**Kick-off: driverless greenhouse sprayer**

We spray greenhouses under contract and build our own field equipment. Our people now walk the rows in protective suits, and we can't find enough of them. We need a driverless four-wheeled carrier with an air-assisted sprayer on it, 30 a year. It should be a middle-priced machine that our own fitters can repair.

**Where it works**
- Soil floors, loose in places, with paths 850 mm wide between the plants.
- Headlands 1.6 m deep, in which it must turn round.
- Doors and heating pipes 1.9 m up, and drip lines that need 125 mm of clearance.
- Air up to 40 °C, wet leaves and spray mist. Electrics to IP54.

**What it does**
- Carries 85 kg of spray liquid.
- Sprays at least 15 litres a minute at 15 bar, on both sides at once, up to 3 m high.
- Drives at 1.1 m/s or more.
- Works 2.5 hours on a charge, spraying for about half of that, with short stops to refill.
- Weighs no more than 260 kg empty, for our van's ramp.
- The carrier must also serve without the sprayer.

**What it must fit**
- Our 48 V chargers.
- The 16 x 6-8 wheels that we stock, with four bolts on a 100 mm circle.
- Tank hose fittings G3/4, and a G1/2 drain.

**Safety**
- The houses are closed to workers during spraying, but someone may still walk in. The machine must stop before it reaches a person.
- Guards to ISO 13857.
- A dead machine must be pushed out of a row by hand, without tools.

**How we build**

We are a sheet-metal and welding shop with a small machine shop. There is no money for moulds or press tools, and one fitter assembles each machine.

# The design

**What the soil and the headland ask**

The empty machine comes to about 234 kg, so with 85 kg of liquid I design for 319 kg, or 782 N a wheel. On loose soil I take a rolling resistance of 0.1 and a grip of up to 0.7. Driving along a row then needs 782 x 0.1 x 0.203 = 16 Nm a wheel. Turning is the hard case.

**Turning without steering**

Steered front wheels are gentler on the soil. But with a 600 mm wheelbase and 40 degrees of lock, the turning centre lies 715 mm from the midline, and the outer front tyre sweeps a circle of about 2.5 m. The headland has 1.6 m. So the wheels are fixed, and the machine skids round on the spot. Its farthest corner is the rear bumper, 660 mm back and 190 mm out, which sweeps 1.37 m.

The track is 590 mm, which with 140 mm tyres makes 730 mm overall. A full-tank turn takes at most 782 x 0.7 x 300/295 x 0.203 = 113 Nm a wheel, plus 16 Nm of rolling: 129 Nm. Each wheel has its own 48 V, 500 W motor on a 50:1 right-angle gearbox: 1.6 x 50 x 0.85 = 68 Nm rated, and 136 Nm at peak. That is a margin of only 5%. At 60 rpm the 406 mm tyre runs at 1.28 m/s. The motors slope toward the ends of the body and leave its middle to the battery.

**Wheel ends that take the scrub**

A gearbox's own bearings shouldn't carry the side load, so each axle runs in two 6205 bearings in a turned, flanged housing. The side force of 547 N at the tyre's radius gives 111 Nm, and the wheel's weight adds 16 Nm at the inner end of the hub's keyseat. There the 25 mm C45 axle has a section modulus of about 1,250 mm³: 102 MPa in bending, or about 130 MPa with the drive torque. The outer bearing sees about 4 kN against a static rating of 7.8 kN.

There is no suspension. In ruts that leave two wheels to carry everything, these loads can double, and that bearing slightly exceeds its rating. I accept this for machines that turn on fairly level headlands.

**A tight tub under two slotted rails**

The body is a welded tub, with 3 mm S355 sides that are doubled round each axle. Its belly is 150 mm up, and the soft drains in it hang to 142 mm. Two 80 x 40 aluminium profiles on its sills carry whatever the carrier is to carry. The tower is held by six M8 screws in their slots, and the tank by eight. So the sprayer is fixed entirely above the tub, though the mast, which is clamped to the tank, must come away first.

The aluminium deck is one piece on a closed foam gasket, with 13 screws. A door would save time at the battery but add a seam under a leaking sprayer. The price is that the sprayer must come off for work on battery and drives. Only the fuses and the charge relay can be reached through the rear hatch.

**Petrol for the air, the battery for the wheels**

I estimate 2 kW for the fan and 1 kW for the pump (30 L/min at 15 bar is 750 W of flow). Spraying electrically for 1.25 hours takes 3.75 kWh, which is two more 48 V, 40 Ah packs: 38 kg, and twice 290 x 370 x 170 mm that the tub hasn't got. A 4.1 kW petrol engine of 196 cm³ does it instead. It brings exhaust into the house, so the vents must be open, and a carbon monoxide sensor must stop the engine if the gas still builds up. Its 1.9 litre tank should just last those 1.25 hours.

Putting the fan on the crankshaft would save a belt. But there the same impeller would turn at 3,600 instead of 2,727 rpm and, by the cube of speed, take 4.6 kW instead of 2, more than the engine has. A smaller one would still sit low, at 801 mm. So a belt from a 100 to a 132 mm pulley slows the fan and lifts it to 1,205 mm, nearer the crop's middle. A second belt, 63 to 355 mm, turns the pump at 640 rpm. A centrifugal clutch frees both at idle. Each belt has an idler on a jack screw.

**Air from a slot, mist from an arch**

The 380 mm centrifugal impeller blows through a 32 mm slot round a spun cowl. A flat duct below leads part of the air to the lower nozzles. Twelve nozzles a side stand on a bent stainless pipe in front of the slot, and lean 40 degrees back into the air. Two risers carry two more each. The 28 nozzles at 0.6 L/min give 16.8 L/min. That empties the tank in five minutes with all taps open, so refills set the day's pace.

**A tank that drains to one point**

Moulded plastic needs a mould, so the tank is welded from 2 mm stainless 304. Its floor falls 12 mm from both sides to a gutter with a sump, from which both the suction tube and the drain leave. Creased ends and a baffle stiffen it.

**Thirty a year without moulds**

Sheet is laser-cut and bent, tube is sawn, and hubs, axles and bosses are turned. Thin sheet gets its threads from clinch nuts. The control box, rail caps and hatch keepers are sintered in PA12. Weldments of mild and structural steel are powder coated after their last weld. Wheels, gearmotors, engine, pump, valves, nozzles and sensors are bought.

**Stopping for people**

A radar at each end stops the machine about 1 m from a person. Within 0.6 m of any echo it creeps at 0.1 m/s, the only speed that the rubber safety edges suit. Stop buttons, edges and radars open a two-channel relay, which cuts the drives and stops the engine. The fan has no brake and runs down by itself. A lever on the left side opens all four wheel brakes by cable.

**Leads and hoses**

Two leads, supply and CAN, run from sockets in the front bay to the sprayer. The three sockets there have different shells, so no plug fits another. The suction hose has a 25 mm bore: 30 L/min flows at 1 m/s. The drain hose loops 35 mm ahead of the front safety edge, and the leads 23 mm. They touch an obstacle first, which is a weak spot. The front edge must get the rear one's 68 mm ledge, which sets it 33 mm ahead of the hose. The camera must rise 5 mm, as its plate would overlap that ledge by 2 mm, and a test must show that it still sees enough ground over it.

**Order of building**

The tub is welded and coated. Lamps, radars and rails follow, then gearmotors from above and bearing cartridges from outside. Battery, electronics, deck and wheels come next. The tower gets pump, engine, belts, fan and nozzle pipes. The leak-tested tank is bolted on, then hoses and mast. The wheel bolts clamp only 4 mm of steel, and are retightened after the first hours.

**The targets, one by one**

- Path of 850 mm: met, 730 mm.
- Headland of 1.6 m: to be tested. The swept circle of 1.37 m fits, but on loose soil with a full tank the turn leaves only 5% of the peak torque in hand.
- Height of 1.9 m: met, 1,711 mm.
- Clearance of 125 mm: met on firm ground, 142 mm less the tyres' squash. Where they squash and sink more than 17 mm in all, it is missed. The drains must move to the belly's sloping ends, and flat plugs with 2 mm heads close the present holes, which wins back 6 mm. The sinking must be measured with a full tank.
- Payload of 85 kg: narrowly missed with plain water. The tank holds about 84 litres to the brim (466 x 476 x 386 mm, less floor slope and creases). The tank must be 40 mm wider (40 x 476 x 386 mm is 7.3 litres), which leaves about 6 litres of air for foam and slopes.
- Empty mass of 260 kg: met at about 234 kg, though over my own budget of 205 kg.
- Speed of 1.1 m/s: met, 1.28 m/s.
- 15 L/min at 15 bar: met by the nozzles' rating, 16.8 L/min.
- Spray 3 m high: to be tested.
- 2.5 hours: to be tested. At about 480 W for the drives and 100 W for the electronics, the 1.92 kWh pack lasts 3.3 hours.
- 40 °C: to be tested. About 155 W over 1.6 m² of wall at 9 W/m²K warms the tub by 11 K.
- IP54: to be tested.
- Wheels, G3/4 and G1/2: met.
- Chargers: to be tested. They must also feed 12 V to two pilot contacts, or the charge relay stays open.
- Carrier without sprayer: missed as it stands. The mast's upper clamp sits on the tank, so the mast then needs another stay. It must stand on the rails and come with the carrier.
- ISO 13857: missed at the idler plates' 9 mm slots, which need 80 mm to the idlers and have 65 mm or less. Flat strips, screwed on beside the idlers' slides, must close both slots; the fuel tank leaves no room for a hood. Met at the fan and the belt guard's mesh. Inlet slots are under 6 mm, outlet gaps at most 7.5 mm and 36 mm from the impeller, and mesh holes 8 mm and 14 mm from the pulley.
- Stopping for people: to be tested ahead and behind, missed to the sides. No radar looks there, and a turn on the spot swings the corners outward. Each side needs radars that see past the tyres to both corners, and stop the turn before one reaches anyone. They must count only in turns, or whoever presses the reset button on the left side would keep the machine stopped.
- Pushing by hand: to be tested.
- Middle price: not costed.

**Open points**

The model below has none of these seven changes yet.

- These hold up its release: side radars, slot covers, monoxide sensor, front ledge.
- These hold it up too: wider tank, mast stay, higher drains.

design.py (build123d, millimetres) builds the pieces and their assembly, and ends with product, the parts list, where each made piece names the folder of its shop programs. Its other words: bodies: what moves as one, the first standing still; joins: how the copies of a body hold; joints: a tree, each at 0 in the pose drawn; couples: gears, screws, belts and cables; rolls: how it runs on the floor; cables: drawn only; order: each copy with the way it comes from, and how far; show: about six seconds of the product at work; along: threaded on before the wire is fixed; carries: the load of its use; yearly: how many are made in a year; spec: the ratings, loads, sizes and flows of such a product; drives: what moves each axis; tools: tool points with their payload; unit: two parts of one bought reducer or screw. Part 1 of 6:

FILE: design.py
"""The tank end is the front (-y). Heights of the body's panels are counted from the floor."""

from functools import cache
from math import acos, asin, atan2, cos, degrees, hypot, radians, sin, sqrt, tan

from build123d import *


X, Y, Z = Vector(1, 0, 0), Vector(0, 1, 0), Vector(0, 0, 1)
BOTH = (-1, 1)
CUT = Mode.SUBTRACT
CLEAR = {3: 3.4, 4: 4.5, 5: 5.5, 6: 6.6, 8: 9, 10: 11}  # clearance holes; a tapped hole has its thread's size
CLINCH = {3: 4.2, 4: 5.4, 5: 6.4, 6: 8.7}  # holes for self-clinching nuts, which give thin sheet its threads
G12, G34, G_PITCH = 20.96, 26.44, 1.814  # pipe threads G1/2 and G3/4

# Running gear
TRACK, WHEELBASE = 590, 600
TYRE_D, TYRE_W, RIM_D, TREAD_DEPTH, TREAD_PITCHES = 406, 140, 203, 8, 18  # 16 x 6-8
AXLE_Z = TYRE_D / 2
WHEEL_PCD, WHEEL_RATIO, MOTOR_RISE = 100, 50, 45

# Tub and panels
TUB_T, PANEL_T = 3, 2
HALF, END = 190, 568
BELLY, NOSE, SILL = 150, 200, 388
BELLY_END, RAMP_END = 380, 430
SILL_W, FLOOR_HOLE = 40, 18  # the rail screws go in through holes in the floor, which then drain it
SILL_R, ALLOY_BEND_R = 6, 4  # inside radii of bends in 3 mm S355 and 5052
BULKHEAD_Y = 219
AXLE_WALL, DOUBLER_H = 2 * TUB_T, 135  # the wall is doubled round each axle
WELD_GAP = (64, 6)  # a doubler's seam with the floor stops short of the gearbox
PANEL_TOP, PANEL_R, PANEL_NECK = 408, 40, 166
BAY_HALF, BAY_FLOOR, BAY_BACK = 114, 271, -460
SOCKET_X, SOCKET_Z, SOCKET_SPAN = (-87, -29, 29), 388, 38
ISOLATOR, ISOLATOR_SPAN = (24, 308), 36
KEY_SWITCH = (-68, 305)
SUPPLY_MOUTH, SIGNAL_MOUTH, CHARGING_MOUTH = 18, 22, 26  # no plug fits another's socket
STOP_X, STOP_Z = 152, 368
CAMERA_Z, CAMERA, CAMERA_SCREWS, CAMERA_PLATE, CAMERA_PLATE_SCREWS = 244, (90, 25, 25), 45, (112, 36), 102
CAMERA_EYES = (-29, -13, 21)
CAMERA_GAP, CAMERA_FOAM = 2, 3  # room between the panel and the camera; its foam is squeezed by a third
BUMPER_Z, BUMPER_H, BUMPER_HOLES, BUMPER_LEAD, CARRIER_H, CARRIER_T = 213, 24, (-150, -55, 55, 150), 70, 10, 2
CARRIER_LIP, CARRIER_HOLE = 0.8, 14
LEDGE, LEDGE_TOP = 68, 228  # it sets the rear safety edge 12 mm beyond the fan's grille
RADAR_Y, RADAR_SPAN, RADAR_LEAD_X, RADAR_LEAD_Y = 490, 80, 13, 452
LAMP_X, LAMP_Y, LAMP_LEAD, LAMP_LEAD_Y, LEAD_HOLE = 142, 545, 120, 510, 9
LEAD_D, LEAD_GLAND, GLAND_Z = 4, 12, (-8, 22)  # the leads of lamps, radars and safety edges, and the glands in the floor
LAMP_SCREWS, LAMP_TAP = (-5.5, 5.5), 10
HATCH, HATCH_Z, HATCH_PEG, KEEPER_X, KEEPER_Z, KEEPER_SCREWS = (272, 96), 320, 130, 146, 311, 56
HATCH_T, HATCH_OPENING, HATCH_FOAM, HATCH_GAP = 5, (248, 76), 4, 2.8  # its foam is squeezed by 30%
KEEPER_T, KEEPER_SINK = 13, 3
FUSE_X, FUSE_Z, FUSE_SHELF, FUSE_Y, FUSE_SPAN = 50, 258, 280, 35, 90
SERVICE_X, SERVICE_Y, SERVICE_SPAN = 85, 48, 66  # the 12 V fuses and the charge relay, behind the hatch
RELEASE_Y, RELEASE_Z, RELEASE_D, RELEASE_DEPTH = 520, 325, 40, 40  # the brake release, on the left side behind the wheel
SIDE_BUTTONS, SIDE_BUTTON_Z = {"Reset button": -22, "Override button": 22}, 357  # on the left side, where no radar looks

# Rails and deck
RAIL_W, RAIL_H, RAIL_X, RAIL_END, SLOT_PITCH = 80, 40, 192, END - 0.5, 40  # profile 80 x 40, slot 8
RAIL_TOP = SILL + RAIL_H
SLOT_IN, SLOT_OUT, SLOT_LIP = RAIL_X - SLOT_PITCH / 2, RAIL_X + SLOT_PITCH / 2, 4.3
RAIL_BOLT_Y = (-450, -120, 120, 450)
DECK_HALF, DECK_EAR, DECK_FOAM, DECK_Z = 158, 234, 3, RAIL_TOP + 2  # its foam is squeezed by a third
RIM_HALF, BAY_RIM_Y, TAIL_RIM_Y, SEAL_W = RAIL_X - RAIL_W / 2 - 0.3, -450, 540, 8  # the gasket's seats at the ends
BAY_RIM_HOLES, TAIL_RIM_HOLES = [(s * 138, y) for s in BOTH for y in (-522, -470)], [(x, 551) for x in (-100, 0, 100)]
BULKHEAD_HOLES = [(x, s * (BULKHEAD_Y + 17)) for s in BOTH for x in (-110, 0, 110)]
DECK_HOLES = BULKHEAD_HOLES + BAY_RIM_HOLES + TAIL_RIM_HOLES
DECK_RIB, DECK_RIB_X, DECK_RIB_Y = 20, 148, (-445, 535)

# Battery and electronics
BATTERY, PAD_T, PAD_SQUEEZE, STRAP_X, STRAP_Y = (290, 370, 170), 10, 3, 80, 204
WELD_BOSS_L = 16
BATTERY_Z = BELLY + TUB_T + PAD_T - PAD_SQUEEZE
DRIVER, DRIVER_Z, DRIVER_SPAN = (140, 140, 25), 260, 124
TRAY_Z, TRAY_HALF, TRAY_END, TRAY_LIP, TRAY_HOLE = 341, 140, BULKHEAD_Y - 2, 24, 8
TRAY_BOLT_X, TRAY_BOLT_Y = 125, 199
TRAY_HOLES = [(a * TRAY_BOLT_X, b * TRAY_BOLT_Y) for b in BOTH for a in BOTH]
TUB_FAN, TUB_FAN_T, TUB_FAN_SPAN, TUB_FAN_Z = 120, 25, 105, 258
TRAY_UNITS = {"Computer": (-75, -115, 146), "Modem": (-75, 165, 66), "Converter": (80, -10, 116), "Contactor": (80, -140, 68),
              "Safety relay": (80, 135, 116), "Inertial unit": (0, 0, 42)}  # x, y, distance of the two screws along y
BOARD, BOARD_T, BOARD_HOLES, BOARD_ON_TRAY = (72, 120), 1.6, [(a * 31, b * 55) for a in BOTH for b in BOTH], (-75, 45)
HEADER_H, HEADERS = 7, {"J1": (29, -33), "J2": (29, -17), "J3": (29, 0), "J4": (29, 17), "J5": (29, 33),
                        "J6": (-29, -20), "J7": (-29, 15), "J8": (-29, -3), "J9": (-29, 33),
                        "J10": (17, -50), "J11": (0, -50), "J12": (-17, -50), "J13": (0, 50)}

# Mast
MAST_D, MAST_WALL, MAST_X, MAST_Y, MAST_TOP, MAST_CAP_H = 40, 2, 80, -538, 897, 22
BEACON_SPIGOT, MAST_CAP_BORE = 40, 30
CLAMP_W, CLAMP_Y, CLAMP_H, CLAMP_BORE, CLAMP_Z, CLAMP_SCREW_X, CLAMP_SCREW_Y, TAB_T = 58, (-29, 44), 20, MAST_D + 0.4, (385, 568), 17, 35, 6
MAST_SCREW_Z, MAST_LEAD_Z, ANTENNA_SHELF, ANTENNA_Y, ANTENNA_POST, ANTENNA_T = (864, 886), 845, 940, 48, 42, 5
MAST_GLAND, MAST_LEADS = 20, ((-4.5, LEAD_D), (3, 6))  # in the bay's floor; x and diameter of the beacon's and the antenna's lead
AERIAL_HOLE, WEEP_D, WEEP_Z = 10, 4, 5  # in the mast
MAST_CLIP_Z, MAST_CLIP_HOLE = 739, 3.3

# Bearing cartridge of wheels and fan, along its axis from the face that it is bolted to
BORE, RACE, BEARING_W, BEARING_Z = 25, 52, 15, (-1, 46)  # two bearings 6205
SEAT, RACE_SEAT = BORE + 0.01, RACE - 0.01  # k5 and M7; both rings are tight, so the bearings have C3 clearance
SPIGOT_D, FLANGE_D, FLANGE_T, HOUSING_PCD, HOUSING_D, HOUSING_L = 62, 104, 10, 84, 66, 75
SPIGOT_L, SHIM_T = AXLE_WALL + 2, 1
CLIP_Z, CLIP_D, CLIP_GROOVE, SEAL_Z = BEARING_Z[1] + BEARING_W, 55, 2.2, 66  # circlip DIN 472 52 x 2
COLLAR_D, HUB_Z, DRIVE_D, PLAY = 32, 80, 24, 0.03
INNER_SEAL_D, INNER_SEAL_W = 45, 6  # on the fan, where no gearbox closes the housing
HUB_FACE, HUB_END, GEARBOX_END, GEARBOX_MID = 104, 116, -100, -50
KEY_W, KEY_H, KEY_SINK = 8, 7, 4  # keys DIN 6885 8 x 7
HUB_KEY, DRIVE_KEY, PULLEY_KEY, IMPELLER_KEY = (97, 25), (-50, 56), (94, 22), (-33, 25)  # middle and length

# Tank, from its front face and its underside
TANK_W, TANK_L, TANK_H, TANK_T, TANK_CHAMFER = 470, 480, 390, 2, 14
TANK_Y, TANK_Z = BAY_BACK, 456
CREASE_Z, CREASE_H, CREASE_DEPTH = 200, 44, 14
FILLER, FILLER_D, FILLER_PCD, GASKET_T = (-118, 145), 160, 173, 2
FILLER_RING_D, FILLER_RING_T = 186, 3
RETURN_PORT, SUCTION_PORT, JET_PORT, LEVEL_PORT = (0, 60), (172, 120), (127, 190), (-120, 380)
SOCKET_H, DIP_D, JET_D, JET_DROP, JET_BEND, JET_RUN = 12, 22, 16, 300, 48, 150
SIGHT_X, SIGHT_Z, SIGHT_OFF, SIGHT_BORE = -134, (14, 375), 9, (7, 36)
DRAIN_SEAT, DRAIN_DROP, DRAIN_BORE, DRAIN_NECK, BALL_Y = 40, 10, 10, 14, -32
FLOOR_FLAT, FLOOR_FALL, SUMP_D, SUMP_DEPTH, SUMP_Y = 130, 12, 104, 21, SUCTION_PORT[1]
DIP_KNEE, DIP_LEAN, DIP_BEND, DIP_GAP, RETURN_GAP = 130, 45, 66, 8, 10  # the gaps lie under the tubes' mouths
VORTEX_D, VORTEX_ARM = 80, (60, 8)
FOOT_W, FOOT_H, FOOT_L, FOOT_T, FOOT_X, FOOT_BOLT, FOOT_NOTCH = 72, 92, 42, 4, 196, 27, (36, 4)
HANDLE_D, HANDLE_OFF, HANDLE_R, HANDLE_LEG, HANDLE_Z = 8, 3.97, 34, 50, 352
BAFFLE_Y, RIB_W, RIB_T = 270, 30, 3

# Tower
TUBE, TUBE_WALL, SHELF_TUBE, VENT_D, VENT_Z = 40, 2, 25, 5, 60
RUNNER_T, RUNNER_Y, RUNNER_BOLT_Y = 5, (72, 545), (92, 320, 455)
TOWER_X, LEG_Y, UPRIGHT_Y, UPRIGHT_TOP = 125, 140, 502, 1310
BAR_TOP, BED_Z, BED_T, BED_HALF, BED_Y = RAIL_TOP + RUNNER_T + TUBE, 695, 4, 205, (96, 480)
SHELF_Z, SHELF_T, SHELF_X, SHELF_Y = 1072, 4, (-180, 150), (205, 350)
SHELF_POSTS = [(-165, 325), (TOWER_X, 325), (TOWER_X, 227)]
STRAP_T, STRAP_Z, COVER_POSTS = 8, (985, 520), (165, 80)
STARTER, STARTER_Y, HANGER_X, STARTER_LEADS, STARTER_HOLE = (110, 70, 90), 165, 72, (168, 270), 24
STARTER_PLAY, STARTER_PAD, STARTER_LINER, LINER_Z = 2, (100, 36, PAD_T), (36, 16, 3), 18  # a moulded case is up to 2 mm off its name
VALVE_PLATE_T, THICK_BEND_R, SLEEVE_D = 5, 8, 14
BED_UNITS = {"Engine relays": (175, 200, 76), "Throttle actuator": (-172, 240, 80)}  # x, y, distance of the two screws along y
VALVE_PLATE_Y, VALVE_FEET, VALVES, VALVE_SCREWS, STRAINER, STRAINER_SCREWS = 100, [(156, 128), (188, 128)], (212, 900), (-15, 65), (134, 815), 40

# Engine, pump and belts, as x and height where two numbers stand
CRANK_Z, PUMP_Z, FAN_Z, PTO_Y = 801, 1187, 1205, 345
ENGINE_FEET = [(s * 81, y) for s in BOTH for y in (-115, -35)]
PUMP_FEET = [(s * 70, y) for s in BOTH for y in (-110, -35)]
PTO_D, PTO_KEY, PUMP_BELT_Y, FAN_BELT_Y, PULLEY_Y = 20, 6, 372, 407, 357
CRANK_D, CRANK_L, CRANK_KEY_W, CRANK_TAP = 19.05, 61.7, 4.76, (7.94, 1.058, 22)  # the usual 3/4 inch shaft: 3/16 key, 5/16-24 thread
ENGINE_PULLEY, PUMP_PULLEY, CLUTCH_PULLEY, FAN_PULLEY, IDLER = 63, 355, 100, 132, 63  # pitch diameters, SPZ
BELT_W, BELT_H, BELT_ABOVE, GROOVE_DEPTH = 9.7, 8, 2, 11  # SPZ
GROOVE_ANGLES, SMALL_PULLEY = (34, 38), 80  # SPZ grooves to ISO 4183: up to that pitch diameter, and above it
FLAT_IDLER = 125  # it runs on the back of the pump's belt, and wraps it further round the small pulley
# An idler's stroke takes a belt that is 1% short over the pulleys' rims, and takes up 3% on one that is 1% long:
#   the pump's path goes from 1,490 to 1,602 for a belt of 1,537, and the fan's from 1,174 to 1,262 for one of 1,212.
PUMP_IDLER, FAN_IDLER, IDLER_W = (-57, 924), (-101, 886), 20  # on the belts' slack sides
PUMP_STROKE, FAN_STROKE, IDLER_PLATE, JACK_L = (-120, -10), (-150, -30), (290, 8, 28), 310
ARM_SCREWS, ARM_T, ARM_TAP = (62, 86), 20, (8, 1.25, 18)  # the fan idler's arm reaches past the upright
SLIDE_W, SLIDE_T, SLIDE_Z, JACK_Z = 20, 16, (-10, 22), 14
GUARD_BACK_T, GUARD_BACK_SCREW_Z, PULLEY_SET_Z, PULLEY_SET_ANGLES = 2, (740, 987, 1230), 24.5, (90, 180)
GUARD_R, GUARD_T, GUARD_Y, MESH_D, MESH_PITCH, MESH_RISE, MESH_LOW = 190, 1.5, (350, 476), 8, 15, 13, 953
GUARD_FEET, GUARD_TOP_SCREWS, SKIRT_SCREW_Z = (-70, 70), [(-120, 1048), (-40, 1048)], (790, 1080)
BOX_X, BOX_SEAM, BOX_DEPTH, BOX_H, BOX_Z, BOX_WALL, BOX_R = (-55, 98), -10, 95, 198, 1141, 3, 12
BOX_STAY_T, BOX_TAB_T, BOX_TOP_SCREW, BOX_FOAM, BOX_GAP = 5, 5, (46, 107), 2, 1.3  # its foam is squeezed by 35%
BOX_Y = SHELF_Y[0] - BOX_STAY_T
BOX_SCREWS, BOX_GLANDS = [(15, -107), (78, -107)], [(x, y) for x in (33, 59) for y in (-72, -47, -22)]
BOX_GLAND, SENSOR_GLANDS = 16, [BOX_GLANDS[0], BOX_GLANDS[-1]]  # reducing inserts grip the thin leads of level sensor and fan pickup

# Fuel tank of 1.9 litres, from the middle of its lower front edge
FUEL_W, FUEL_L, FUEL_H, FUEL_T, FUEL_X, FUEL_Y, FUEL_Z = 120, 282, 62, 2, -35, 36, 912
FUEL_CAP, FUEL_MOUTH, FUEL_THREAD = (7, 32), 36, (44, 2, 12)  # the cap stands ahead of the control box, open to the sky
FUEL_OUTLET, FUEL_STRAP, FUEL_STRAP_Y, FUEL_SCREWS, FUEL_TAP = (10, 24), (156, 16, 4), (164, 274), 140, 14

# Blower, from the front of its back plate
BACK_Y, BACK_D, BACK_T, SLOT_W = 530, 510, 3, 32
COWL_D, COWL_T, COWL_FOOT, COWL_TOP, COWL_H, INLET_D = 496, 2, 226, 172, 45, 270
COWL_POST_R, COWL_POST_ANGLES, POST_D = 238, range(0, 360, 45), 14
OUTLET_ROD, OUTLET_PITCH = 5, 12  # two rings leave gaps under 8 mm in the slot
OUTLET_R = COWL_POST_R - (POST_D + OUTLET_ROD) / 2 + 0.03
GRILLE_R, GRILLE_PCD, GRILLE_H, GRILLE_PITCH = 146, 324, 36, 8  # slots under 6 mm, which ISO 13857 allows 10 mm from a blade
FAN_BOLTS = [(a * TOWER_X, b * 80) for a in BOTH for b in BOTH]
IMPELLER_D, IMPELLER_T, IMPELLER_Y, BLADES, BLADE_LEAN, BLADE_L, BLADE_H, SHROUD_D = 380, 3, 11, 10, 35, 125, 55, 324
PICKUP_R = 70
PICKUP = (-PICKUP_R, 0)
DUCT_Z, DUCT_HALF, COVER_T, COVER_FOLD = (437, 1040), (145, 226), 2, 24

# Nozzle arch and hoop; angles run from the top
ARCH_R, ARCH_Y, ARCH_D, PIPE_WALL, ARCH_START, ARCH_END, ARCH_LEAD, ARCH_LEG = 220, 492, 12, 1.5, 7, 94, 20, 625
NOZZLE_ANGLES, NOZZLE_FIRST, NOZZLE_PITCH, LEG_NOZZLES = (10.5, 21, 31.5, 42, 52.5, 70), 8, 116, 6
BOSS_D, BOSS_H, BOSS_SPIGOT, BRACKET_ALONG, BRACKET_SCREW = 14, 12, 6, (28, 530), 20
BOSS_BORE, SADDLE_D, SADDLE_DEPTH = 4, 10, {12: 2.4, 16: 1.6}  # a boss's foot is coped this deep to a pipe of that diameter
RISER_D, RISER_X, RISER_Y, RISER_TOP, HOOD_Z = 16, 172, 518, 1656, 1623
NOZZLE_KNEE, NOZZLE_TILT = 30, 40  # the heads lean rearward into the air stream
HOOP_R, HOOP_D, HOOP_Y, HOOP_END, HOOP_LEG = 283, 20, 468, 93.5, 700
STAY_T, STAY_R, STAY_ANGLES, POST_BOLT_R = 5, 203, (0, -65, 65), 261
BAR_D, BAR_Z, BAR_HALF, BAR_POST_FOOT, RISER_SCREWS = 16, 1605, 152, 1450, 26
STAY_Y = HOOP_Y + HOOP_D / 2
BAR_Y = STAY_Y + STAY_T + BAR_D / 2
RISER_ANGLE = degrees(asin(RISER_X / ARCH_R))
RISER_TEE, RISER_FOOT_H = FAN_Z + sqrt(ARCH_R**2 - RISER_X**2), 12
RISER_FOOT = RISER_TEE + RISER_FOOT_H


# ---------------------------------------------------------------- features that many pieces share


def at(x=0, y=0, z=0, up=Z, along=None):
    """A place whose z axis points along up, and its x axis along along."""
    along = along or (Y if abs(up.X) > 0.99 else X)
    return Location(Plane((x, y, z), along, up))


def polar(r, angle):
    return r * cos(radians(angle)), r * sin(radians(angle))


def outline(corners):
    """A sketch through corners (x, y), or (x, y, radius) where one is rounded."""
    with BuildSketch() as sketch:
        Polygon(*[c[:2] for c in corners], align=None)
        for x, y, radius in (c for c in corners if len(c) > 2 and c[2]):
            fillet(sketch.vertices().sort_by_distance((x, y, 0))[0], radius)
    return sketch.sketch


def mirrored(half):
    """Corners of a symmetric outline from those of its right half."""
    return [*half, *[(-c[0], *c[1:]) for c in reversed(half) if c[0]]]


def folded(line, t, r=None):
    """The section of a bent sheet: the metal lies left of the line, and each bend has an inside radius r, or t."""
    r = r or t
    ways = [(Vector(b) - Vector(a)).normalized() for a, b in zip(line, line[1:])]
    near, far = [], []
    for point, a, b in zip(line, [ways[0], *ways], [*ways, ways[-1]]):
        turn, off = a.cross(b).Z, Vector(point) + Z.cross(a + b) * (t / (1 + a.dot(b)))
        radii = (0, 0) if abs(turn) < 1e-6 else (r + t, r) if turn > 0 else (r, r + t)
        near.append((*point, radii[0]))
        far.append((off.X, off.Y, radii[1]))
    return outline(near + far[::-1])


def flange(a, b, out, up, t, leg, angle=90, r=None):
    """Bends a flange toward up from the edge a to b of a sheet's inner face; leg is its straight length, and r, or t, its inside radius."""
    r = r or t
    with BuildSketch(Plane(a, out, out.cross(up))) as section:
        inner, outer = (Vector(0, r) + Vector(polar(radius, angle - 90)) for radius in (r, r + t))
        run = Vector(polar(leg, angle))
        with BuildLine():
            CenterArc((0, r), r, -90, angle)
            Polyline(inner, inner + run, outer + run, outer)
            CenterArc((0, r), r + t, -90, angle)
            Line((0, -t), (0, 0))
        make_face()
    span = Vector(b) - Vector(a)
    extrude(section.sketch, span.length, dir=span.normalized())


def block(xs, ys, zs, r=0, about=None, mode=Mode.ADD, place=Location()):
    """A box between limits, with all edges rounded by r, or those along the axis about."""
    box = Solid.make_box(*(abs(b - a) for a, b in (xs, ys, zs)), Plane((min(xs), min(ys), min(zs))))
    if r:
        box = box.fillet(r, box.edges().filter_by(about) if about else box.edges())
    add(place * box, mode=mode)


def span(size, middle=0):
    return middle - size / 2, middle + size / 2


def rod(d, a, b, mode=Mode.ADD):
    way = Vector(b) - Vector(a)
    add(Solid.make_cylinder(d / 2, way.length, Plane(a, z_dir=way)), mode=mode)


def holes(d, way, points, reach=9):
    """Holes along way, reach to either side of each point."""
    add([Solid.make_cylinder(d / 2, 2 * reach, Plane(Vector(p) - way * reach, z_dir=way)) for p in points], mode=CUT)


def turned(profile, place=Location(), mode=Mode.ADD):
    """Revolves corners (diameter, z) or (diameter, z, radius) about the z axis of place."""
    section = place * (Plane.XZ * outline([(c[0] / 2, *c[1:]) for c in profile]))
    revolve(section, Axis(place.position, Plane(place).z_dir), mode=mode)


def hexagon(across, z0, z1, place=Location(), mode=Mode.ADD):
    corners = [polar(across / sqrt(3), 60 * k) for k in range(6)]
    extrude(place * Pos(0, 0, z0) * outline(corners), z1 - z0, mode=mode)


def slot(length, width, place, depth):
    """Cuts a round-ended slot along the x axis of place, depth to either side."""
    with BuildSketch(Plane(place)) as sketch:
        SlotOverall(length, width)
    extrude(sketch.sketch, depth, both=True, mode=CUT)


def ring(outer, inner, length, edge=0.0):
    with BuildPart() as piece:
        with BuildSketch():
            Circle(outer / 2)
            Circle(inner / 2, mode=CUT)
        extrude(amount=length)
        if edge:
            chamfer(piece.edges().filter_by(GeomType.CIRCLE), edge)
    return piece.part


def piped(path, d, wall=0):
    """Sweeps a tube, or a rod, along a path."""
    with BuildSketch(Plane(path @ 0, z_dir=path % 0)) as section:
        Circle(d / 2)
        if wall:
            Circle(d / 2 - wall, mode=CUT)
    sweep(section.sketch, path)


def hose_through(points, bore, outside):
    """A hose that is straight between its first two and its last two points."""
    a0, a1, *between, b1, b0 = map(Vector, points)
    with BuildPart() as hose:
        with BuildLine() as path:
            Line(a0, a1)
            Spline(a1, *between, b1, tangents=[(a1 - a0).normalized(), (b0 - b1).normalized()], tangent_scalars=(1, 1))
            Line(b1, b0)
        piped(path.wire(), outside, (outside - bore) / 2)
    return hose.part


def blind(d, depth, z=0, way=-1):
    """Corners of a drilled hole that starts at z, from the axis at its point to its mouth."""
    return [(0, z + way * (depth + 0.3 * d)), (d, z + way * depth), (d, z)]


def tapped(d, pitch, depth, z=0, way=-1):
    """The same for a tapped hole: the core is drilled three pitches deeper than the thread."""
    return [*blind(d - pitch, depth + 3 * pitch, z, way)[:2], (d - pitch, z + way * depth), (d, z + way * depth), (d, z)]


# ---------------------------------------------------------------- standard parts

HEADS = {"ISO4762": {3: (5.5, 3, 2.5), 4: (7, 4, 3), 5: (8.5, 5, 4), 6: (10, 6, 5), 8: (13, 8, 6)},
         "ISO7380": {3: (5.7, 1.65, 2), 4: (7.6, 2.2, 2.5), 5: (9.5, 2.75, 3), 6: (10.5, 3.3, 4), 8: (14, 4.4, 5)},
         "ISO4017": {6: (10, 4, 0), 8: (13, 5.3, 0), 10: (16, 6.4, 0)},
         "UNF": {CRANK_TAP[0]: (12.7, 5.2, 0)},
         "TAPPING": {2.9: (5.5, 2.4, 1.5), 4.2: (8, 3.5, 2.5)}}  # across, high, key
NUTS = {5: (8, 6.2), 6: (10, 7), 8: (13, 9.2), 16: (24, 19.6)}
WASHERS = {5: (20, 5.3, 1.5), 6: (12, 6.4, 1.6), 8: (16, 8.4, 1.6), 16: (40, 17, 6)}


@cache
def make_screw(size):
    standard, sizes = size.split()
    d, length = map(float, sizes.lstrip("M").split("x"))
    with BuildPart() as screw:
        rod(d, (0, 0, -length), (0, 0, 0))
        if standard == "ISO4026":
            hexagon(d / 2, -d / 2, 0, mode=CUT)
        elif standard != "ROD":
            across, high, key = HEADS[standard][d]
            if not key:
                hexagon(across, 0, high)
            else:
                crown = [(across, high)] if standard == "ISO4762" else [(across, 0.2 * high), (0.85 * across, 0.6 * high), (1.3 * key, high)]
                turned([(0, 0), (across, 0), *crown, (0, high)])
                hexagon(key, 0.45 * high, high, mode=CUT)
    return screw.part


@cache
def make_nut(d):
    across, high = NUTS[d]
    with BuildPart() as nut:
        hexagon(across, 0, 0.75 * high)
        rod(0.9 * across, (0, 0, 0), (0, 0, high))
        Hole(d / 2)
    return nut.part


JACK_NUT_H = 5.2


@cache
def make_jack_nut():
    with BuildPart() as nut:
        hexagon(10, 0, JACK_NUT_H)
        Hole(3)
    return nut.part


@cache
def make_washer(d):
    return ring(*WASHERS[d])


@cache
def make_key(length, width=KEY_W, height=KEY_H):
    with BuildPart() as key:
        with BuildSketch():
            SlotOverall(length, width)
        extrude(amount=height)
    return key.part


@cache
def make_slot_nut():
    with BuildPart() as nut:
        extrude(Plane.XZ * outline(mirrored([(4, -7), (7, -4), (7, 0), (3.9, 0), (3.9, 1.5)])), 11, both=True)
        holes(8, Z, [(0, 0, 0)])
    return nut.part


@cache
def make_clinch_nut(d):
    across, high = {3: (6.3, 1.5), 4: (7.9, 2), 5: (8.7, 2), 6: (11, 4)}[d]
    with BuildPart() as nut:
        turned([(d, -0.9), (CLINCH[d], -0.9), (CLINCH[d], 0), (across, 0), (across, high), (d, high)])
    return nut.part


LOCK_WASHER = (13.5, 8.7, 2.5)


@cache
def make_lock_washer():
    return ring(*LOCK_WASHER)


@cache
def make_standoff():
    return ring(4.2, 3, 8)


@cache
def make_gland():
    with BuildPart() as gland:
        turned([(0, -8), (16, -8), (16, 0), (15.2, 0), (15.2, 5.5), (21, 5.5), (21, 19), (15.2, 25), (0, 25)])
        hexagon(19, 0, 3.5)
        Hole(5)
    return gland.part


@cache
def make_sealing_gland(d, leads):
    """Drawn up on its leads, each (x, diameter), so that its insert seals and grips them."""
    low, high = GLAND_Z
    with BuildPart() as gland:
        turned([(0, low), (d, low), (d, 5.5), (d + 4, 5.5), (d + 4, high - 6), (d, high), (0, high)])
        hexagon(d + 3, 0, 3.5)
        rod(d - 4, (0, 0, low), (0, 0, high / 2), CUT)
        for x, lead in leads:
            rod(lead, (x, 0, 0), (x, 0, high), CUT)
    return gland.part


@cache
def make_grommet(hole, t, lead=None):
    """Its groove takes a sheet from z = 0 to t; the cone below is pushed through the hole. One that seals is stretched over its lead."""
    bore = lead or hole - 4
    with BuildPart() as grommet:
        cone = [(bore, -3), (hole - 2, -3), (hole + 1.6, -0.4), (hole + 1.6, 0)]
        turned([*cone, (hole, 0), (hole, t), (hole + 4, t), (hole + 4, t + 2, 1), (bore, t + 2)])
    return grommet.part


@cache
def make_drain_plug():
    """A grommet with a duckbill, which lets water out and nothing in."""
    with BuildPart() as plug:
        add(make_grommet(FLOOR_HOLE, TUB_T))
        turned([(FLOOR_HOLE - 4, TUB_T), (FLOOR_HOLE - 2, TUB_T + 2), (3, TUB_T + 8), (0, TUB_T + 8), (0, TUB_T + 6)])
        block(span(3), span(2 * FLOOR_HOLE), (-3, 0), mode=CUT)
    return plug.part


FIN_Z, FIN_T, FIN_OVER = (-10, -7, -4), 0.6, 0.8  # an end plug's fins are wider than the bore, and bend back in it


@cache
def make_round_plug(d):
    bore = d - 2 * PIPE_WALL
    with BuildPart() as plug:
        turned([(bore - 5, 0), (bore - 5, -11), (bore - 3, -11), (bore - 3, 0), (d, 0), (d, 1.5, 1), (0, 1.5), (0, 0)])
        for z in FIN_Z:
            turned([(bore - 4, z), (bore + FIN_OVER, z), (bore + FIN_OVER, z + FIN_T), (bore - 4, z + FIN_T)])
    return plug.part


@cache
def make_square_plug():
    with BuildPart() as plug:
        bore = TUBE - 2 * TUBE_WALL
        block(span(TUBE), span(TUBE), (0, 1.5), 2 * TUBE_WALL, Axis.Z)
        block(span(bore - 3), span(bore - 3), (-11, 0), TUBE_WALL, Axis.Z)
        for z in FIN_Z:
            block(span(bore + FIN_OVER), span(bore + FIN_OVER), (z, z + FIN_T), TUBE_WALL + FIN_OVER / 2, Axis.Z)
        block(span(bore - 5), span(bore - 5), (-11, 0), 1, Axis.Z, CUT)
    return plug.part


@cache
def make_hose_clip(hose):
    with BuildPart() as clip:
        turned([(hose, -4), (hose + 1.6, -4), (hose + 1.6, 4), (hose, 4)])
        rod(6, (hose / 2 + 3.3, -7, 0), (hose / 2 + 3.3, 5, 0))
    return clip.part


# ---------------------------------------------------------------- tub, panels and deck

DRIVER_HOLES = [(a * DRIVER_SPAN / 2, DRIVER_Z + b * DRIVER_SPAN / 2) for a in BOTH for b in BOTH]
FLOOR_HOLES = [(s * SLOT_IN, y, (BELLY if abs(y) < BELLY_END else NOSE) + TUB_T) for s in BOTH for y in RAIL_BOLT_Y]
TUB_FAN_HOLES = [(a * TUB_FAN_SPAN / 2, b * TUB_FAN_SPAN / 2) for a in BOTH for b in BOTH]
HOUSING_HOLES = [polar(HOUSING_PCD / 2, 45 + 90 * k) for k in range(4)]
GEARBOX_HOLES = [polar(HOUSING_PCD / 2, 45 - MOTOR_RISE + 90 * k) for k in range(4)]  # the same holes, seen from the motor's axis
LEAD_HOLES = [(a * x, b * y) for x, y in ((LAMP_LEAD, LAMP_LEAD_Y), (RADAR_LEAD_X, RADAR_LEAD_Y)) for b in BOTH for a in BOTH]


@cache
def make_side_plate(left=False):
    """The left one stands turned round, and carries the brake release and two buttons."""
    t, top = TUB_T, SILL - TUB_T - SILL_R
    with BuildPart() as plate:
        extrude(Plane.YZ * outline(mirrored([(BELLY_END, BELLY, 2 * t), (RAMP_END, NOSE, t), (END, NOSE), (END, top)])), -t)
        flange((-t, -END, top), (-t, END, top), Z, -X, t, SILL_W - t - SILL_R, r=SILL_R)
        for s in BOTH:
            holes(SPIGOT_D + 0.3, X, [(0, s * WHEELBASE / 2, AXLE_Z)])
            holes(CLEAR[8], X, [(0, s * WHEELBASE / 2 + y, AXLE_Z + z) for y, z in HOUSING_HOLES])
        holes(CLEAR[5], X, [(0, y, z) for y, z in DRIVER_HOLES])
        holes(CLEAR[8], Z, [(SLOT_IN - HALF, y, SILL) for y in RAIL_BOLT_Y], 4)
        if left:
            holes(RELEASE_D + 0.5, X, [(0, -RELEASE_Y, RELEASE_Z)])
            holes(CLINCH[4], X, [(0, y, RELEASE_Z) for y in span(SERVICE_SPAN, -RELEASE_Y)])
            holes(16.2, X, [(0, -y, SIDE_BUTTON_Z) for y in SIDE_BUTTONS.values()])
    return plate.part


@cache
def make_doubler():
    """About the axle. It stands on the floor on two feet, where alone it is welded to it, and reaches the bulkhead."""
    half, low = WHEELBASE / 2 - BULKHEAD_Y - TUB_T, BELLY + TUB_T - AXLE_Z
    with BuildPart() as pad:
        extrude(outline(mirrored([(half, low, 5), (half, low + DOUBLER_H, 45)])), TUB_T)
        block(span(WELD_GAP[0]), span(2 * WELD_GAP[1], low), (0, TUB_T), 3, Axis.Z, CUT)
        holes(SPIGOT_D + 0.3, Z, [(0, 0)])
        holes(CLEAR[8], Z, HOUSING_HOLES)
    return pad.part


@cache
def make_floor():
    with BuildPart() as floor:
        line = mirrored([(BELLY_END, BELLY), (RAMP_END, NOSE), (END, NOSE)])
        extrude(Plane.YZ * folded(line[3:] + line[:3], TUB_T), HALF - TUB_T, both=True)
        holes(FLOOR_HOLE, Z, FLOOR_HOLES)
        for s in BOTH:
            holes(CLEAR[5], Z, [(side * LAMP_X, s * LAMP_Y + y, NOSE) for side in BOTH for y in LAMP_SCREWS])
            holes(CLINCH[4], Z, [(side * RADAR_SPAN / 2, s * RADAR_Y, NOSE) for side in BOTH])
        holes(LEAD_GLAND + 0.4, Z, [(x, y, NOSE) for x, y in LEAD_HOLES])
    return floor.part


@cache
def make_bulkhead():
    t, neck = TUB_T, DECK_RIB_X - DECK_RIB - 2
    top, shoulder = DECK_Z - 2 * t, SILL - t - SILL_R
    with BuildPart() as wall:
        extrude(Plane.XZ * outline(mirrored([(HALF - t, BELLY + t), (HALF - t, shoulder), (neck, shoulder, 3), (neck, top)])), -t)
        flange((-neck, t, top), (neck, t, top), Z, Y, t, 21)
        block(span(220), (0, t), (368, 408), 10, Axis.Y, CUT)
        for s in BOTH:
            block(span(56, s * 147), (0, t), (232, 326), 10, Axis.Y, CUT)
        holes(TUB_FAN - 5, Y, [(0, 0, TUB_FAN_Z)])
        holes(CLINCH[4], Y, [(x, 0, TUB_FAN_Z + z) for x, z in TUB_FAN_HOLES])
        holes(CLINCH[6], Z, [(x, y - BULKHEAD_Y, DECK_Z) for x, y in BULKHEAD_HOLES if y > 0], 4)
    return wall.part


@cache
def make_tray_tab():
    """About its screw; the tray rests on four of them."""
    back = BULKHEAD_Y - TRAY_BOLT_Y
    with BuildPart() as tab:
        extrude(outline(mirrored([(12, -9, 4), (12, back)])), -TAB_T)
        holes(6, Z, [(0, 0)])
    return tab.part


def end_panel():
    """What the two end panels share, seen from outside; z runs outward from the inner face. They are welded to the tub all round."""
    extrude(outline(mirrored([(HALF, NOSE, 2), (HALF, SILL), (PANEL_NECK, SILL), (PANEL_NECK, RAIL_TOP)])), PANEL_T)
    holes(LEAD_HOLE, Z, [(BUMPER_LEAD, BUMPER_Z)])
    holes(22.3, Z, [(STOP_X, STOP_Z)])  # 22 mm control-gear hole


@cache
def make_front_panel():
    with BuildPart() as panel:
        end_panel()
        block(span(2 * BAY_HALF), (BAY_FLOOR, RAIL_TOP + 10), (0, PANEL_T), PANEL_T, Axis.Z, CUT)
        holes(CLINCH[5], Z, [(x, BUMPER_Z) for x in BUMPER_HOLES])
        block(span(CAMERA[0] - 5.4), span(CAMERA[1] - 4.4, CAMERA_Z), (0, PANEL_T), 3, Axis.Z, CUT)
        holes(CLINCH[3], Z, [(s * CAMERA_PLATE_SCREWS / 2, CAMERA_Z) for s in BOTH])
    return panel.part


@cache
def make_rear_panel():
    with BuildPart() as panel:
        end_panel()
        block(span(HATCH_OPENING[0]), span(HATCH_OPENING[1], HATCH_Z), (0, PANEL_T), 8, Axis.Z, CUT)
        holes(CLINCH[4], Z, [(a * KEEPER_X, KEEPER_Z + b * KEEPER_SCREWS / 2) for a in BOTH for b in BOTH])
        holes(CLEAR[5], Z, [(s * FUSE_X, FUSE_Z) for s in BOTH])
    return panel.part


@cache
def make_ledge():
    """From the rear panel's face and its own top; it carries the rear safety edge."""
    t = PANEL_T
    side, end, leg, low = HALF - 2 * t, LEDGE - 2 * t, LEDGE_TOP - NOSE - 2 * t, BUMPER_Z - LEDGE_TOP
    with BuildPart() as ledge:
        block(span(2 * side), (0, end), (-t, 0))
        flange((1 - side, end, -t), (side - 1, end, -t), Y, -Z, t, leg)
        for s in BOTH:
            flange((s * side, 0, -t), (s * side, end - 1, -t), X * s, -Z, t, leg)
        holes(CLINCH[5], Y, [(x, LEDGE, low) for x in BUMPER_HOLES], 3)
        holes(LEAD_HOLE, Y, [(-BUMPER_LEAD, LEDGE, low)], 3)
    return ledge.part


@cache
def make_bay():
    """Floor and sides of the recess for the plugs, which drains to the front; y runs rearward from the face of its back wall."""
    line = mirrored([(BAY_HALF, RAIL_TOP), (BAY_HALF, BAY_FLOOR)])
    with BuildPart() as bay:
        extrude(Plane.XZ * folded(line, PANEL_T), END + BAY_BACK)
        holes(MAST_GLAND + 0.4, Z, [(MAST_X, MAST_Y - BAY_BACK, BAY_FLOOR)])
    return bay.part


@cache
def make_bay_wall():
    t = PANEL_T
    with BuildPart() as wall:
        extrude(outline(mirrored([(BAY_HALF + t, BAY_FLOOR - t, 2 * t), (BAY_HALF + t, RAIL_TOP)])), -t)
        holes(22.3, Z, [(x, SOCKET_Z) for x in SOCKET_X])
        holes(CLINCH[3], Z, [(x + s * SOCKET_SPAN / 2, SOCKET_Z) for x in SOCKET_X for s in BOTH])
        holes(34.5, Z, [ISOLATOR])
        holes(CLINCH[3], Z, [(ISOLATOR[0] + s * ISOLATOR_SPAN / 2, ISOLATOR[1] + s * ISOLATOR_SPAN / 2) for s in BOTH])
        holes(16.2, Z, [KEY_SWITCH])
    return wall.part


@cache
def make_bay_rim():
    """Level with the rails, it carries the deck's gasket round the bay."""
    side, back = BAY_HALF + PANEL_T, BAY_BACK + PANEL_T
    with BuildPart() as rim:
        extrude(outline(mirrored([(side, back), (side, -END), (RIM_HALF, -END), (RIM_HALF, BAY_RIM_Y)])), -TUB_T)
        holes(POST_D + 0.2, Z, BAY_RIM_HOLES)
        for s in BOTH:
            slot(21, 10, at(s * LAMP_X, -LAMP_Y, 0, Z, Y), TUB_T)  # a straight driver reaches the lamp's screws through it
    return rim.part


@cache
def make_tail_rim():
    with BuildPart() as rim:
        notch = LAMP_X - 8, LAMP_Y + 11  # over the lamps' screws
        extrude(outline(mirrored([(notch[0], TAIL_RIM_Y, 3), (*notch, 3), (RIM_HALF, notch[1]), (RIM_HALF, END)])), -TUB_T)
        holes(POST_D + 0.2, Z, TAIL_RIM_HOLES)
    return rim.part


@cache
def make_deck():
    """Its lips lap over the end panels, and it is screwed down onto the bulkheads and the rims' bosses."""
    t = PANEL_T
    end, lip = END + 0.5, DECK_Z - PANEL_TOP - t - 1
    ear = end - 10
    with BuildPart() as deck:
        right = [(BAY_HALF, BAY_BACK, 2), (BAY_HALF, -end), (DECK_EAR, -end), (DECK_EAR, -ear),
                 (DECK_HALF, -ear, 3), (DECK_HALF, ear, 3), (DECK_EAR, ear), (DECK_EAR, end)]
        extrude(outline(mirrored(right)), t)
        flange((-DECK_EAR, end, 0), (DECK_EAR, end, 0), Y, -Z, t, lip)
        for s in BOTH:
            flange((s * BAY_HALF, -end, 0), (s * DECK_EAR, -end, 0), -Y, -Z, t, lip)
        holes(CLEAR[6], Z, DECK_HOLES)
    return deck.part


@cache
def make_deck_gasket():
    """One closed frame under the deck, on both rails and both rims."""
    rail, end, bay = RAIL_X - RAIL_W / 2, END - SEAL_W, BAY_HALF + SEAL_W
    with BuildPart() as gasket:
        extrude(outline(mirrored([(BAY_HALF, BAY_BACK, 2), (BAY_HALF, -END), (DECK_HALF, -END), (DECK_HALF, END)])), -DECK_FOAM)
        extrude(outline(mirrored([(bay, BAY_BACK + SEAL_W, 4), (bay, -end, 4), (rail, -end, 4), (rail, end, 4)])), -DECK_FOAM, mode=CUT)
    return gasket.part


@cache
def make_deck_rib():
    """An angle that keeps the deck's edge flat on its gasket."""
    a, t = DECK_RIB, PANEL_T
    with BuildPart() as rib:
        extrude(outline([(0, 0), (a, 0), (a, t), (t, t), (t, a), (0, a)]), DECK_RIB_Y[1] - DECK_RIB_Y[0])
    return rib.part


def rail_section():
    """Outline and hollows of the 80 x 40 profile with six slots of 8 mm."""
    groove = [(-4.1, 0), (-4.1, SLOT_LIP), (-10, SLOT_LIP), (-10, 6.5), (-4.3, 12.2),
              (4.3, 12.2), (10, 6.5), (10, SLOT_LIP), (4.1, SLOT_LIP), (4.1, 0)]
    w, h, p = RAIL_W / 2, RAIL_H / 2, SLOT_PITCH / 2
    half = [(-w, 1.5 - h), (1.5 - w, -h), *[(x + u, v - h) for x in (-p, p) for u, v in groove],
            (w - 1.5, -h), (w, 1.5 - h), *[(w - v, u) for u, v in groove]]
    web = [(7.5, -17), (7.5, -12), (13, -6), (13, 6), (7.5, 12), (7.5, 17)]
    cores = [[(x + u, v) for u, v in (polar(3.5, 30 * k) for k in range(12))] for x in (-p, p)]
    corners = [[(a * x, b * y) for x, y in ((32.5, 12.5), (37.5, 12.5), (37.5, 17.5), (32.5, 17.5))] for a in BOTH for b in BOTH]
    return half + [(-x, -y) for x, y in half], [mirrored(web), *cores, *corners]


@cache
def make_rail():
    edge, hollows = rail_section()
    with BuildPart() as rail:
        with BuildSketch():
            Polygon(*edge, align=None)
            for hollow in hollows:
                Polygon(*hollow, align=None, mode=CUT)
        extrude(amount=RAIL_END, both=True)
    return rail.part


@cache
def make_rail_cap(hand):
    """Closes a rail's end and laps round the end panel's corner; its two pegs sit in the rail's core holes."""
    w, h, low, thick = RAIL_W / 2, RAIL_H / 2, -44, END + PANEL_T - RAIL_END
    neck, side = PANEL_NECK + 0.3 - RAIL_X, HALF + 0.3 - RAIL_X
    with BuildPart() as cap:
        corners = [(neck, h - 5), (neck, 0.3 - h), (side, 0.3 - h), (side, low), (w, low, 2), (w, h - 5)]
        extrude(outline([(hand * c[0], *c[1:]) for c in corners]), thick)
        with BuildSketch(Plane.XY.offset(thick)):
            add(outline([(hand * c[0], *c[1:]) for c in [(neck, 0), (neck, low), (w, low, 2), (w, 0)]]))
            with Locations((hand * (-RAIL_X), -HALF)):
                RectangleRounded(2 * HALF, 2 * HALF, PANEL_R, mode=CUT)
        extrude(amount=PANEL_T)
        for s in BOTH:
            turned([(0, -12), (5, -12), (6.4, -10.5), (6.4, 0), (0, 0)], Pos(s * SLOT_PITCH / 2, 0))
    return cap.part


CHANNEL, LIP_Z = BUMPER_H / 2 - CARRIER_T, CARRIER_H - CARRIER_T

CARRIER_SECTION = mirrored([(BUMPER_H / 2, 0), (BUMPER_H / 2, CARRIER_H), (CHANNEL, CARRIER_H),
                            (CHANNEL - CARRIER_LIP, LIP_Z + 0.6), (CHANNEL - CARRIER_LIP, LIP_Z), (CHANNEL, LIP_Z),
                            (CHANNEL, CARRIER_T)])


@cache
def make_bumper_carrier():
    with BuildPart() as carrier:
        extrude(Plane.YZ * outline(CARRIER_SECTION), HALF, both=True)
        holes(CLEAR[5], Z, [(x, 0) for x in BUMPER_HOLES])
        holes(CARRIER_HOLE, Z, [(BUMPER_LEAD, 0)])
    return carrier.part


@cache
def make_safety_edge():
    """Its rubber foot snaps behind the carrier's lips, and peels out to bare the carrier's screws."""
    neck, low, high = CHANNEL - CARRIER_LIP, LIP_Z - CARRIER_T, CARRIER_H - CARRIER_T
    with BuildPart() as edge:
        section = mirrored([(6, 4), (6, 0), (neck, 0), (CHANNEL, 2), (CHANNEL, low), (neck, low), (neck, high), (CHANNEL, high), (CHANNEL, 20, 8)])
        extrude(Plane.YZ * outline(section), HALF, both=True)
    return edge.part


@cache
def make_lamp():
    """Work lamp on its stem; z = 0 is the stem's top, and it shines toward -y."""
    with BuildPart() as lamp:
        block(span(66), (-16, 14), (-50, -14), 3, Axis.Y)
        block(span(44), (-16, -14), span(26, -32), 2, Axis.Y, CUT)
        block(span(26), (-14, -11), span(16, -32), 2, Axis.Y, CUT)
        holes(4, Y, [(a * 28, -16, b * 13 - 32) for a in BOTH for b in BOTH], 1.5)  # the bezel's sunk screws
        block(span(24), span(22), (-14, 0), 3, Axis.Z)
        for x in range(-24, 25, 12):
            block(span(2.5, x), (14, 20), (-48, -16))
        holes(5, Z, [(0, y) for y in LAMP_SCREWS], LAMP_TAP)
    return lamp.part


@cache
def make_radar():
    """Under the floor at each end, it watches the row for people and ranges everything else; it looks along +x."""
    with BuildPart() as radar:
        footed_case(RADAR_SPAN, 30, 28)
        block((15, 16), span(50), (7, 24))
    return radar.part


@cache
def make_camera_plate():
    with BuildPart() as plate:
        with BuildSketch():
            RectangleRounded(*CAMERA_PLATE, 4)
            SlotOverall(70, 13, mode=CUT)
            with GridLocations(CAMERA_PLATE_SCREWS, 1, 2, 1):
                Circle(CLEAR[3] / 2, mode=CUT)
        extrude(amount=PANEL_T)
    return plate.part


@cache
def make_camera_window():
    with BuildPart() as window:
        with BuildSketch():
            RectangleRounded(CAMERA[0] - 6, CAMERA[1] - 5, 3)
        extrude(amount=PANEL_T)
    return window.part


@cache
def make_camera():
    with BuildPart() as camera:
        with BuildSketch():
            SlotOverall(*CAMERA[:2])
        extrude(amount=-CAMERA[2])
        holes(8, Z, [(x, 0, 0) for x in CAMERA_EYES], 1.5)
        holes(3, Z, [(s * CAMERA_SCREWS / 2, 0, -CAMERA[2]) for s in BOTH], 6)  # two M3 at 45 mm
    return camera.part


@cache
def make_camera_pad():
    """Behind the window, it keeps the projector's light from the lenses."""
    with BuildPart() as pad:
        with BuildSketch():
            SlotOverall(CAMERA[0] - 8, CAMERA[1] - 7)
            with Locations(*[(x, 0) for x in CAMERA_EYES]):
                Circle(6, mode=CUT)
        extrude(amount=-CAMERA_FOAM)
    return pad.part


@cache
def make_camera_bracket():
    side, deep = CAMERA[0] / 2 + 14, -CAMERA[2] - CAMERA_GAP
    with BuildPart() as bracket:
        line = [(side + 18, 0), (side, 0), (side, deep), (-side, deep), (-side, 0), (-side - 18, 0)]
        extrude(Plane.XZ * folded(line, PANEL_T), 10, both=True)
        holes(CLEAR[3], Z, [(s * CAMERA_SCREWS / 2, 0, deep) for s in BOTH])
    return bracket.part


@cache
def make_stop_button():
    with BuildPart() as button:
        turned([(0, -14), (22, -14), (22, 0), (29, 0), (29, 11), (20, 13), (20, 18), (40, 18), (40, 28, 5), (0, 31)])
    return button.part


@cache
def make_stop_contact():
    with BuildPart() as contact:
        block(span(28), span(28), (-46, 0), 3, Axis.Z)
        holes(22, Z, [(0, 0, 0)], 14)
    return contact.part


@cache
def make_hatch():
    with BuildPart() as hatch:
        with BuildSketch():
            RectangleRounded(*HATCH, 4)
            with Locations(*[(s * HATCH_PEG, KEEPER_Z - HATCH_Z) for s in BOTH]):
                Circle(2.5, mode=CUT)
        extrude(amount=HATCH_T)
    return hatch.part


@cache
def make_hatch_gasket():
    with BuildPart() as gasket:
        with BuildSketch():
            RectangleRounded(*HATCH, 4)
            RectangleRounded(*HATCH_OPENING, 8, mode=CUT)
        extrude(amount=HATCH_FOAM)
    return gasket.part


@cache
def make_hatch_keeper():
    """Its rebate, on the -x side, presses the hatch onto its gasket, and its peg locates it."""
    rebate = HATCH_GAP + HATCH_T
    with BuildPart() as keeper:
        block((-20, 15), span(82), (0, KEEPER_T), 4, Axis.Z)
        chamfer(keeper.edges().group_by(Axis.Z)[-1], 1.5)
        block((-20, HATCH[0] / 2 - KEEPER_X + 0.4), span(82), (0, rebate), mode=CUT)
        turned([(0, -3), (3.4, -3), (4.4, -2.5), (4.4, 0), (0, 0)], Pos(HATCH_PEG - KEEPER_X, 0, rebate))
        with Locations((0, 0, KEEPER_T)), GridLocations(1, KEEPER_SCREWS, 1, 2):
            CounterBoreHole(CLEAR[4] / 2, 4.2, KEEPER_SINK)
    return keeper.part


@cache
def make_fuse_bracket():
    deep = SERVICE_Y + SERVICE_SPAN / 2 + 9
    with BuildPart() as bracket:
        extrude(Plane.YZ * folded([(0, FUSE_Z - FUSE_SHELF - 10), (0, 0), (-deep, 0)], TUB_T, ALLOY_BEND_R), SERVICE_X + 25, both=True)
        holes(CLINCH[5], Y, [(s * FUSE_X, 0, FUSE_Z - FUSE_SHELF) for s in BOTH], 4)
        holes(CLINCH[4], Z, [(s * FUSE_SPAN / 2, -FUSE_Y, 0) for s in BOTH], 4)
        holes(CLINCH[4], Z, [(a * SERVICE_X, b * SERVICE_SPAN / 2 - SERVICE_Y, 0) for a in BOTH for b in BOTH], 4)
    return bracket.part


@cache
def make_socket(mouth):
    with BuildPart() as socket:
        block(span(SOCKET_SPAN + 9), span(30), (0, 3), 3, Axis.Z)
        rod(22, (0, 0, -16), (0, 0, 0))
        rod(mouth, (0, 0, 3), (0, 0, 8))
        block(span(3), (0, mouth / 2 + 1.5), (3, 8))
        holes(CLEAR[3], Z, [(s * SOCKET_SPAN / 2, 0) for s in BOTH])
    return socket.part


@cache
def make_plug(mouth, drop):
    """An angled, keyed plug; its cable leaves toward -y, drop below the socket."""
    with BuildPart() as plug:
        block(span(29), (-20, 17), (3, 62), 5)
        turned([(0, 10), (28, 10), (31, 14), (31, drop - 32), (19, drop - 20), (19, drop - 12), (15, drop - 12), (12, drop), (0, drop)],
               at(0, 0, 44, -Y))
        rod(mouth, (0, 0, 3), (0, 0, 8), CUT)
        block(span(3), (0, mouth / 2 + 1.5), (3, 8), mode=CUT)
    return plug.part


ISOLATOR_SPINDLE = [(0, -8), (18, -8), (18, -3), (10, -3), (10, 5), (0, 5)]  # its collar holds the knob


@cache
def make_isolator():
    with BuildPart() as isolator:
        block(span(48), span(48), (0, 5), 3, Axis.Z)
        rod(34, (0, 0, -42), (0, 0, 0))
        turned(ISOLATOR_SPINDLE, mode=CUT)
        holes(CLEAR[3], Z, [(s * ISOLATOR_SPAN / 2, s * ISOLATOR_SPAN / 2) for s in BOTH])
    return isolator.part


@cache
def make_isolator_knob():
    with BuildPart() as knob:
        turned(ISOLATOR_SPINDLE)
        rod(34, (0, 0, 5), (0, 0, 12))
        block(span(38), span(10), (10, 24), 3)
    return knob.part


@cache
def make_start_button():
    with BuildPart() as button:
        turned([(0, -24), (16, -24), (16, 0), (20, 0), (20, 8), (15, 8), (15, 14, 2), (0, 14)])
    return button.part


@cache
def make_panel_nut(d=16):
    with BuildPart() as nut:
        hexagon(d + 4, 0, 4)
        Hole(d / 2)
    return nut.part


# ---------------------------------------------------------------- battery and electronics


@cache
def make_battery():
    w, l, h = BATTERY
    with BuildPart() as pack:
        block(span(w), span(l), (0, h), 6)
        for s in BOTH:
            rod(16, (s * 25, l / 2, h - 45), (s * 25, l / 2 + 12, h - 45))
    return pack.part


@cache
def make_battery_pad():
    with BuildPart() as pad:
        with BuildSketch():
            RectangleRounded(60, BATTERY[1] - 20, 5)
        extrude(amount=PAD_T)
    return pad.part


@cache
def make_battery_strap():
    t, end, top = TUB_T, BATTERY[1] / 2 + 1, BATTERY_Z + BATTERY[2] - BELLY - TUB_T - WELD_BOSS_L
    with BuildPart() as strap:
        line = mirrored([(end, top), (end, 0), (STRAP_Y + 10, 0)])
        extrude(Plane.YZ * folded(line[3:] + line[:3], t), 20, both=True)
        holes(CLEAR[6], Z, [(0, s * STRAP_Y) for s in BOTH])
    return strap.part


@cache
def make_driver():
    """Dual-channel drive on its heat plate; z runs from the wall inward, y up."""
    w, h, t = DRIVER
    with BuildPart() as driver:
        block(span(w), span(h), (0, 9), 4, Axis.Z)
        block(span(w - 30), span(h - 10), (9, t), 3, Axis.Z)
        for s in BOTH:
            block((s * (w / 2 - 15), s * w / 2), (-5, 52), (9, t - 3))
        holes(5, Z, [(x, z - DRIVER_Z) for x, z in DRIVER_HOLES])
    return driver.part


def unit_holes(name):
    x, y, apart = (TRAY_UNITS | BED_UNITS)[name]
    return [(x, y + s * apart / 2) for s in BOTH]


TRAY_BOARD_HOLES = [(BOARD_ON_TRAY[0] + x, BOARD_ON_TRAY[1] + y) for x, y in BOARD_HOLES]


@cache
def make_tray():
    t = TUB_T
    with BuildPart() as tray:
        extrude(Plane.YZ * folded([(-TRAY_END, TRAY_LIP), (-TRAY_END, -t), (TRAY_END, -t), (TRAY_END, TRAY_LIP)], t, ALLOY_BEND_R), TRAY_HALF, both=True)
        holes(TRAY_HOLE, Z, TRAY_HOLES)
        holes(CLINCH[4], Z, [p for name in TRAY_UNITS for p in unit_holes(name)])
        holes(CLINCH[3], Z, TRAY_BOARD_HOLES)
    return tray.part


def footed_case(apart, w, h, r=3):
    """A case on a base with two lugs, whose screws stand apart along y."""
    block(span(min(w, 30)), span(apart + 10), (0, 3), 3, Axis.Z)
    block(span(w), span(apart - 14), (0, h), r, Axis.Z)
    holes(CLEAR[4], Z, [(0, s * apart / 2) for s in BOTH])
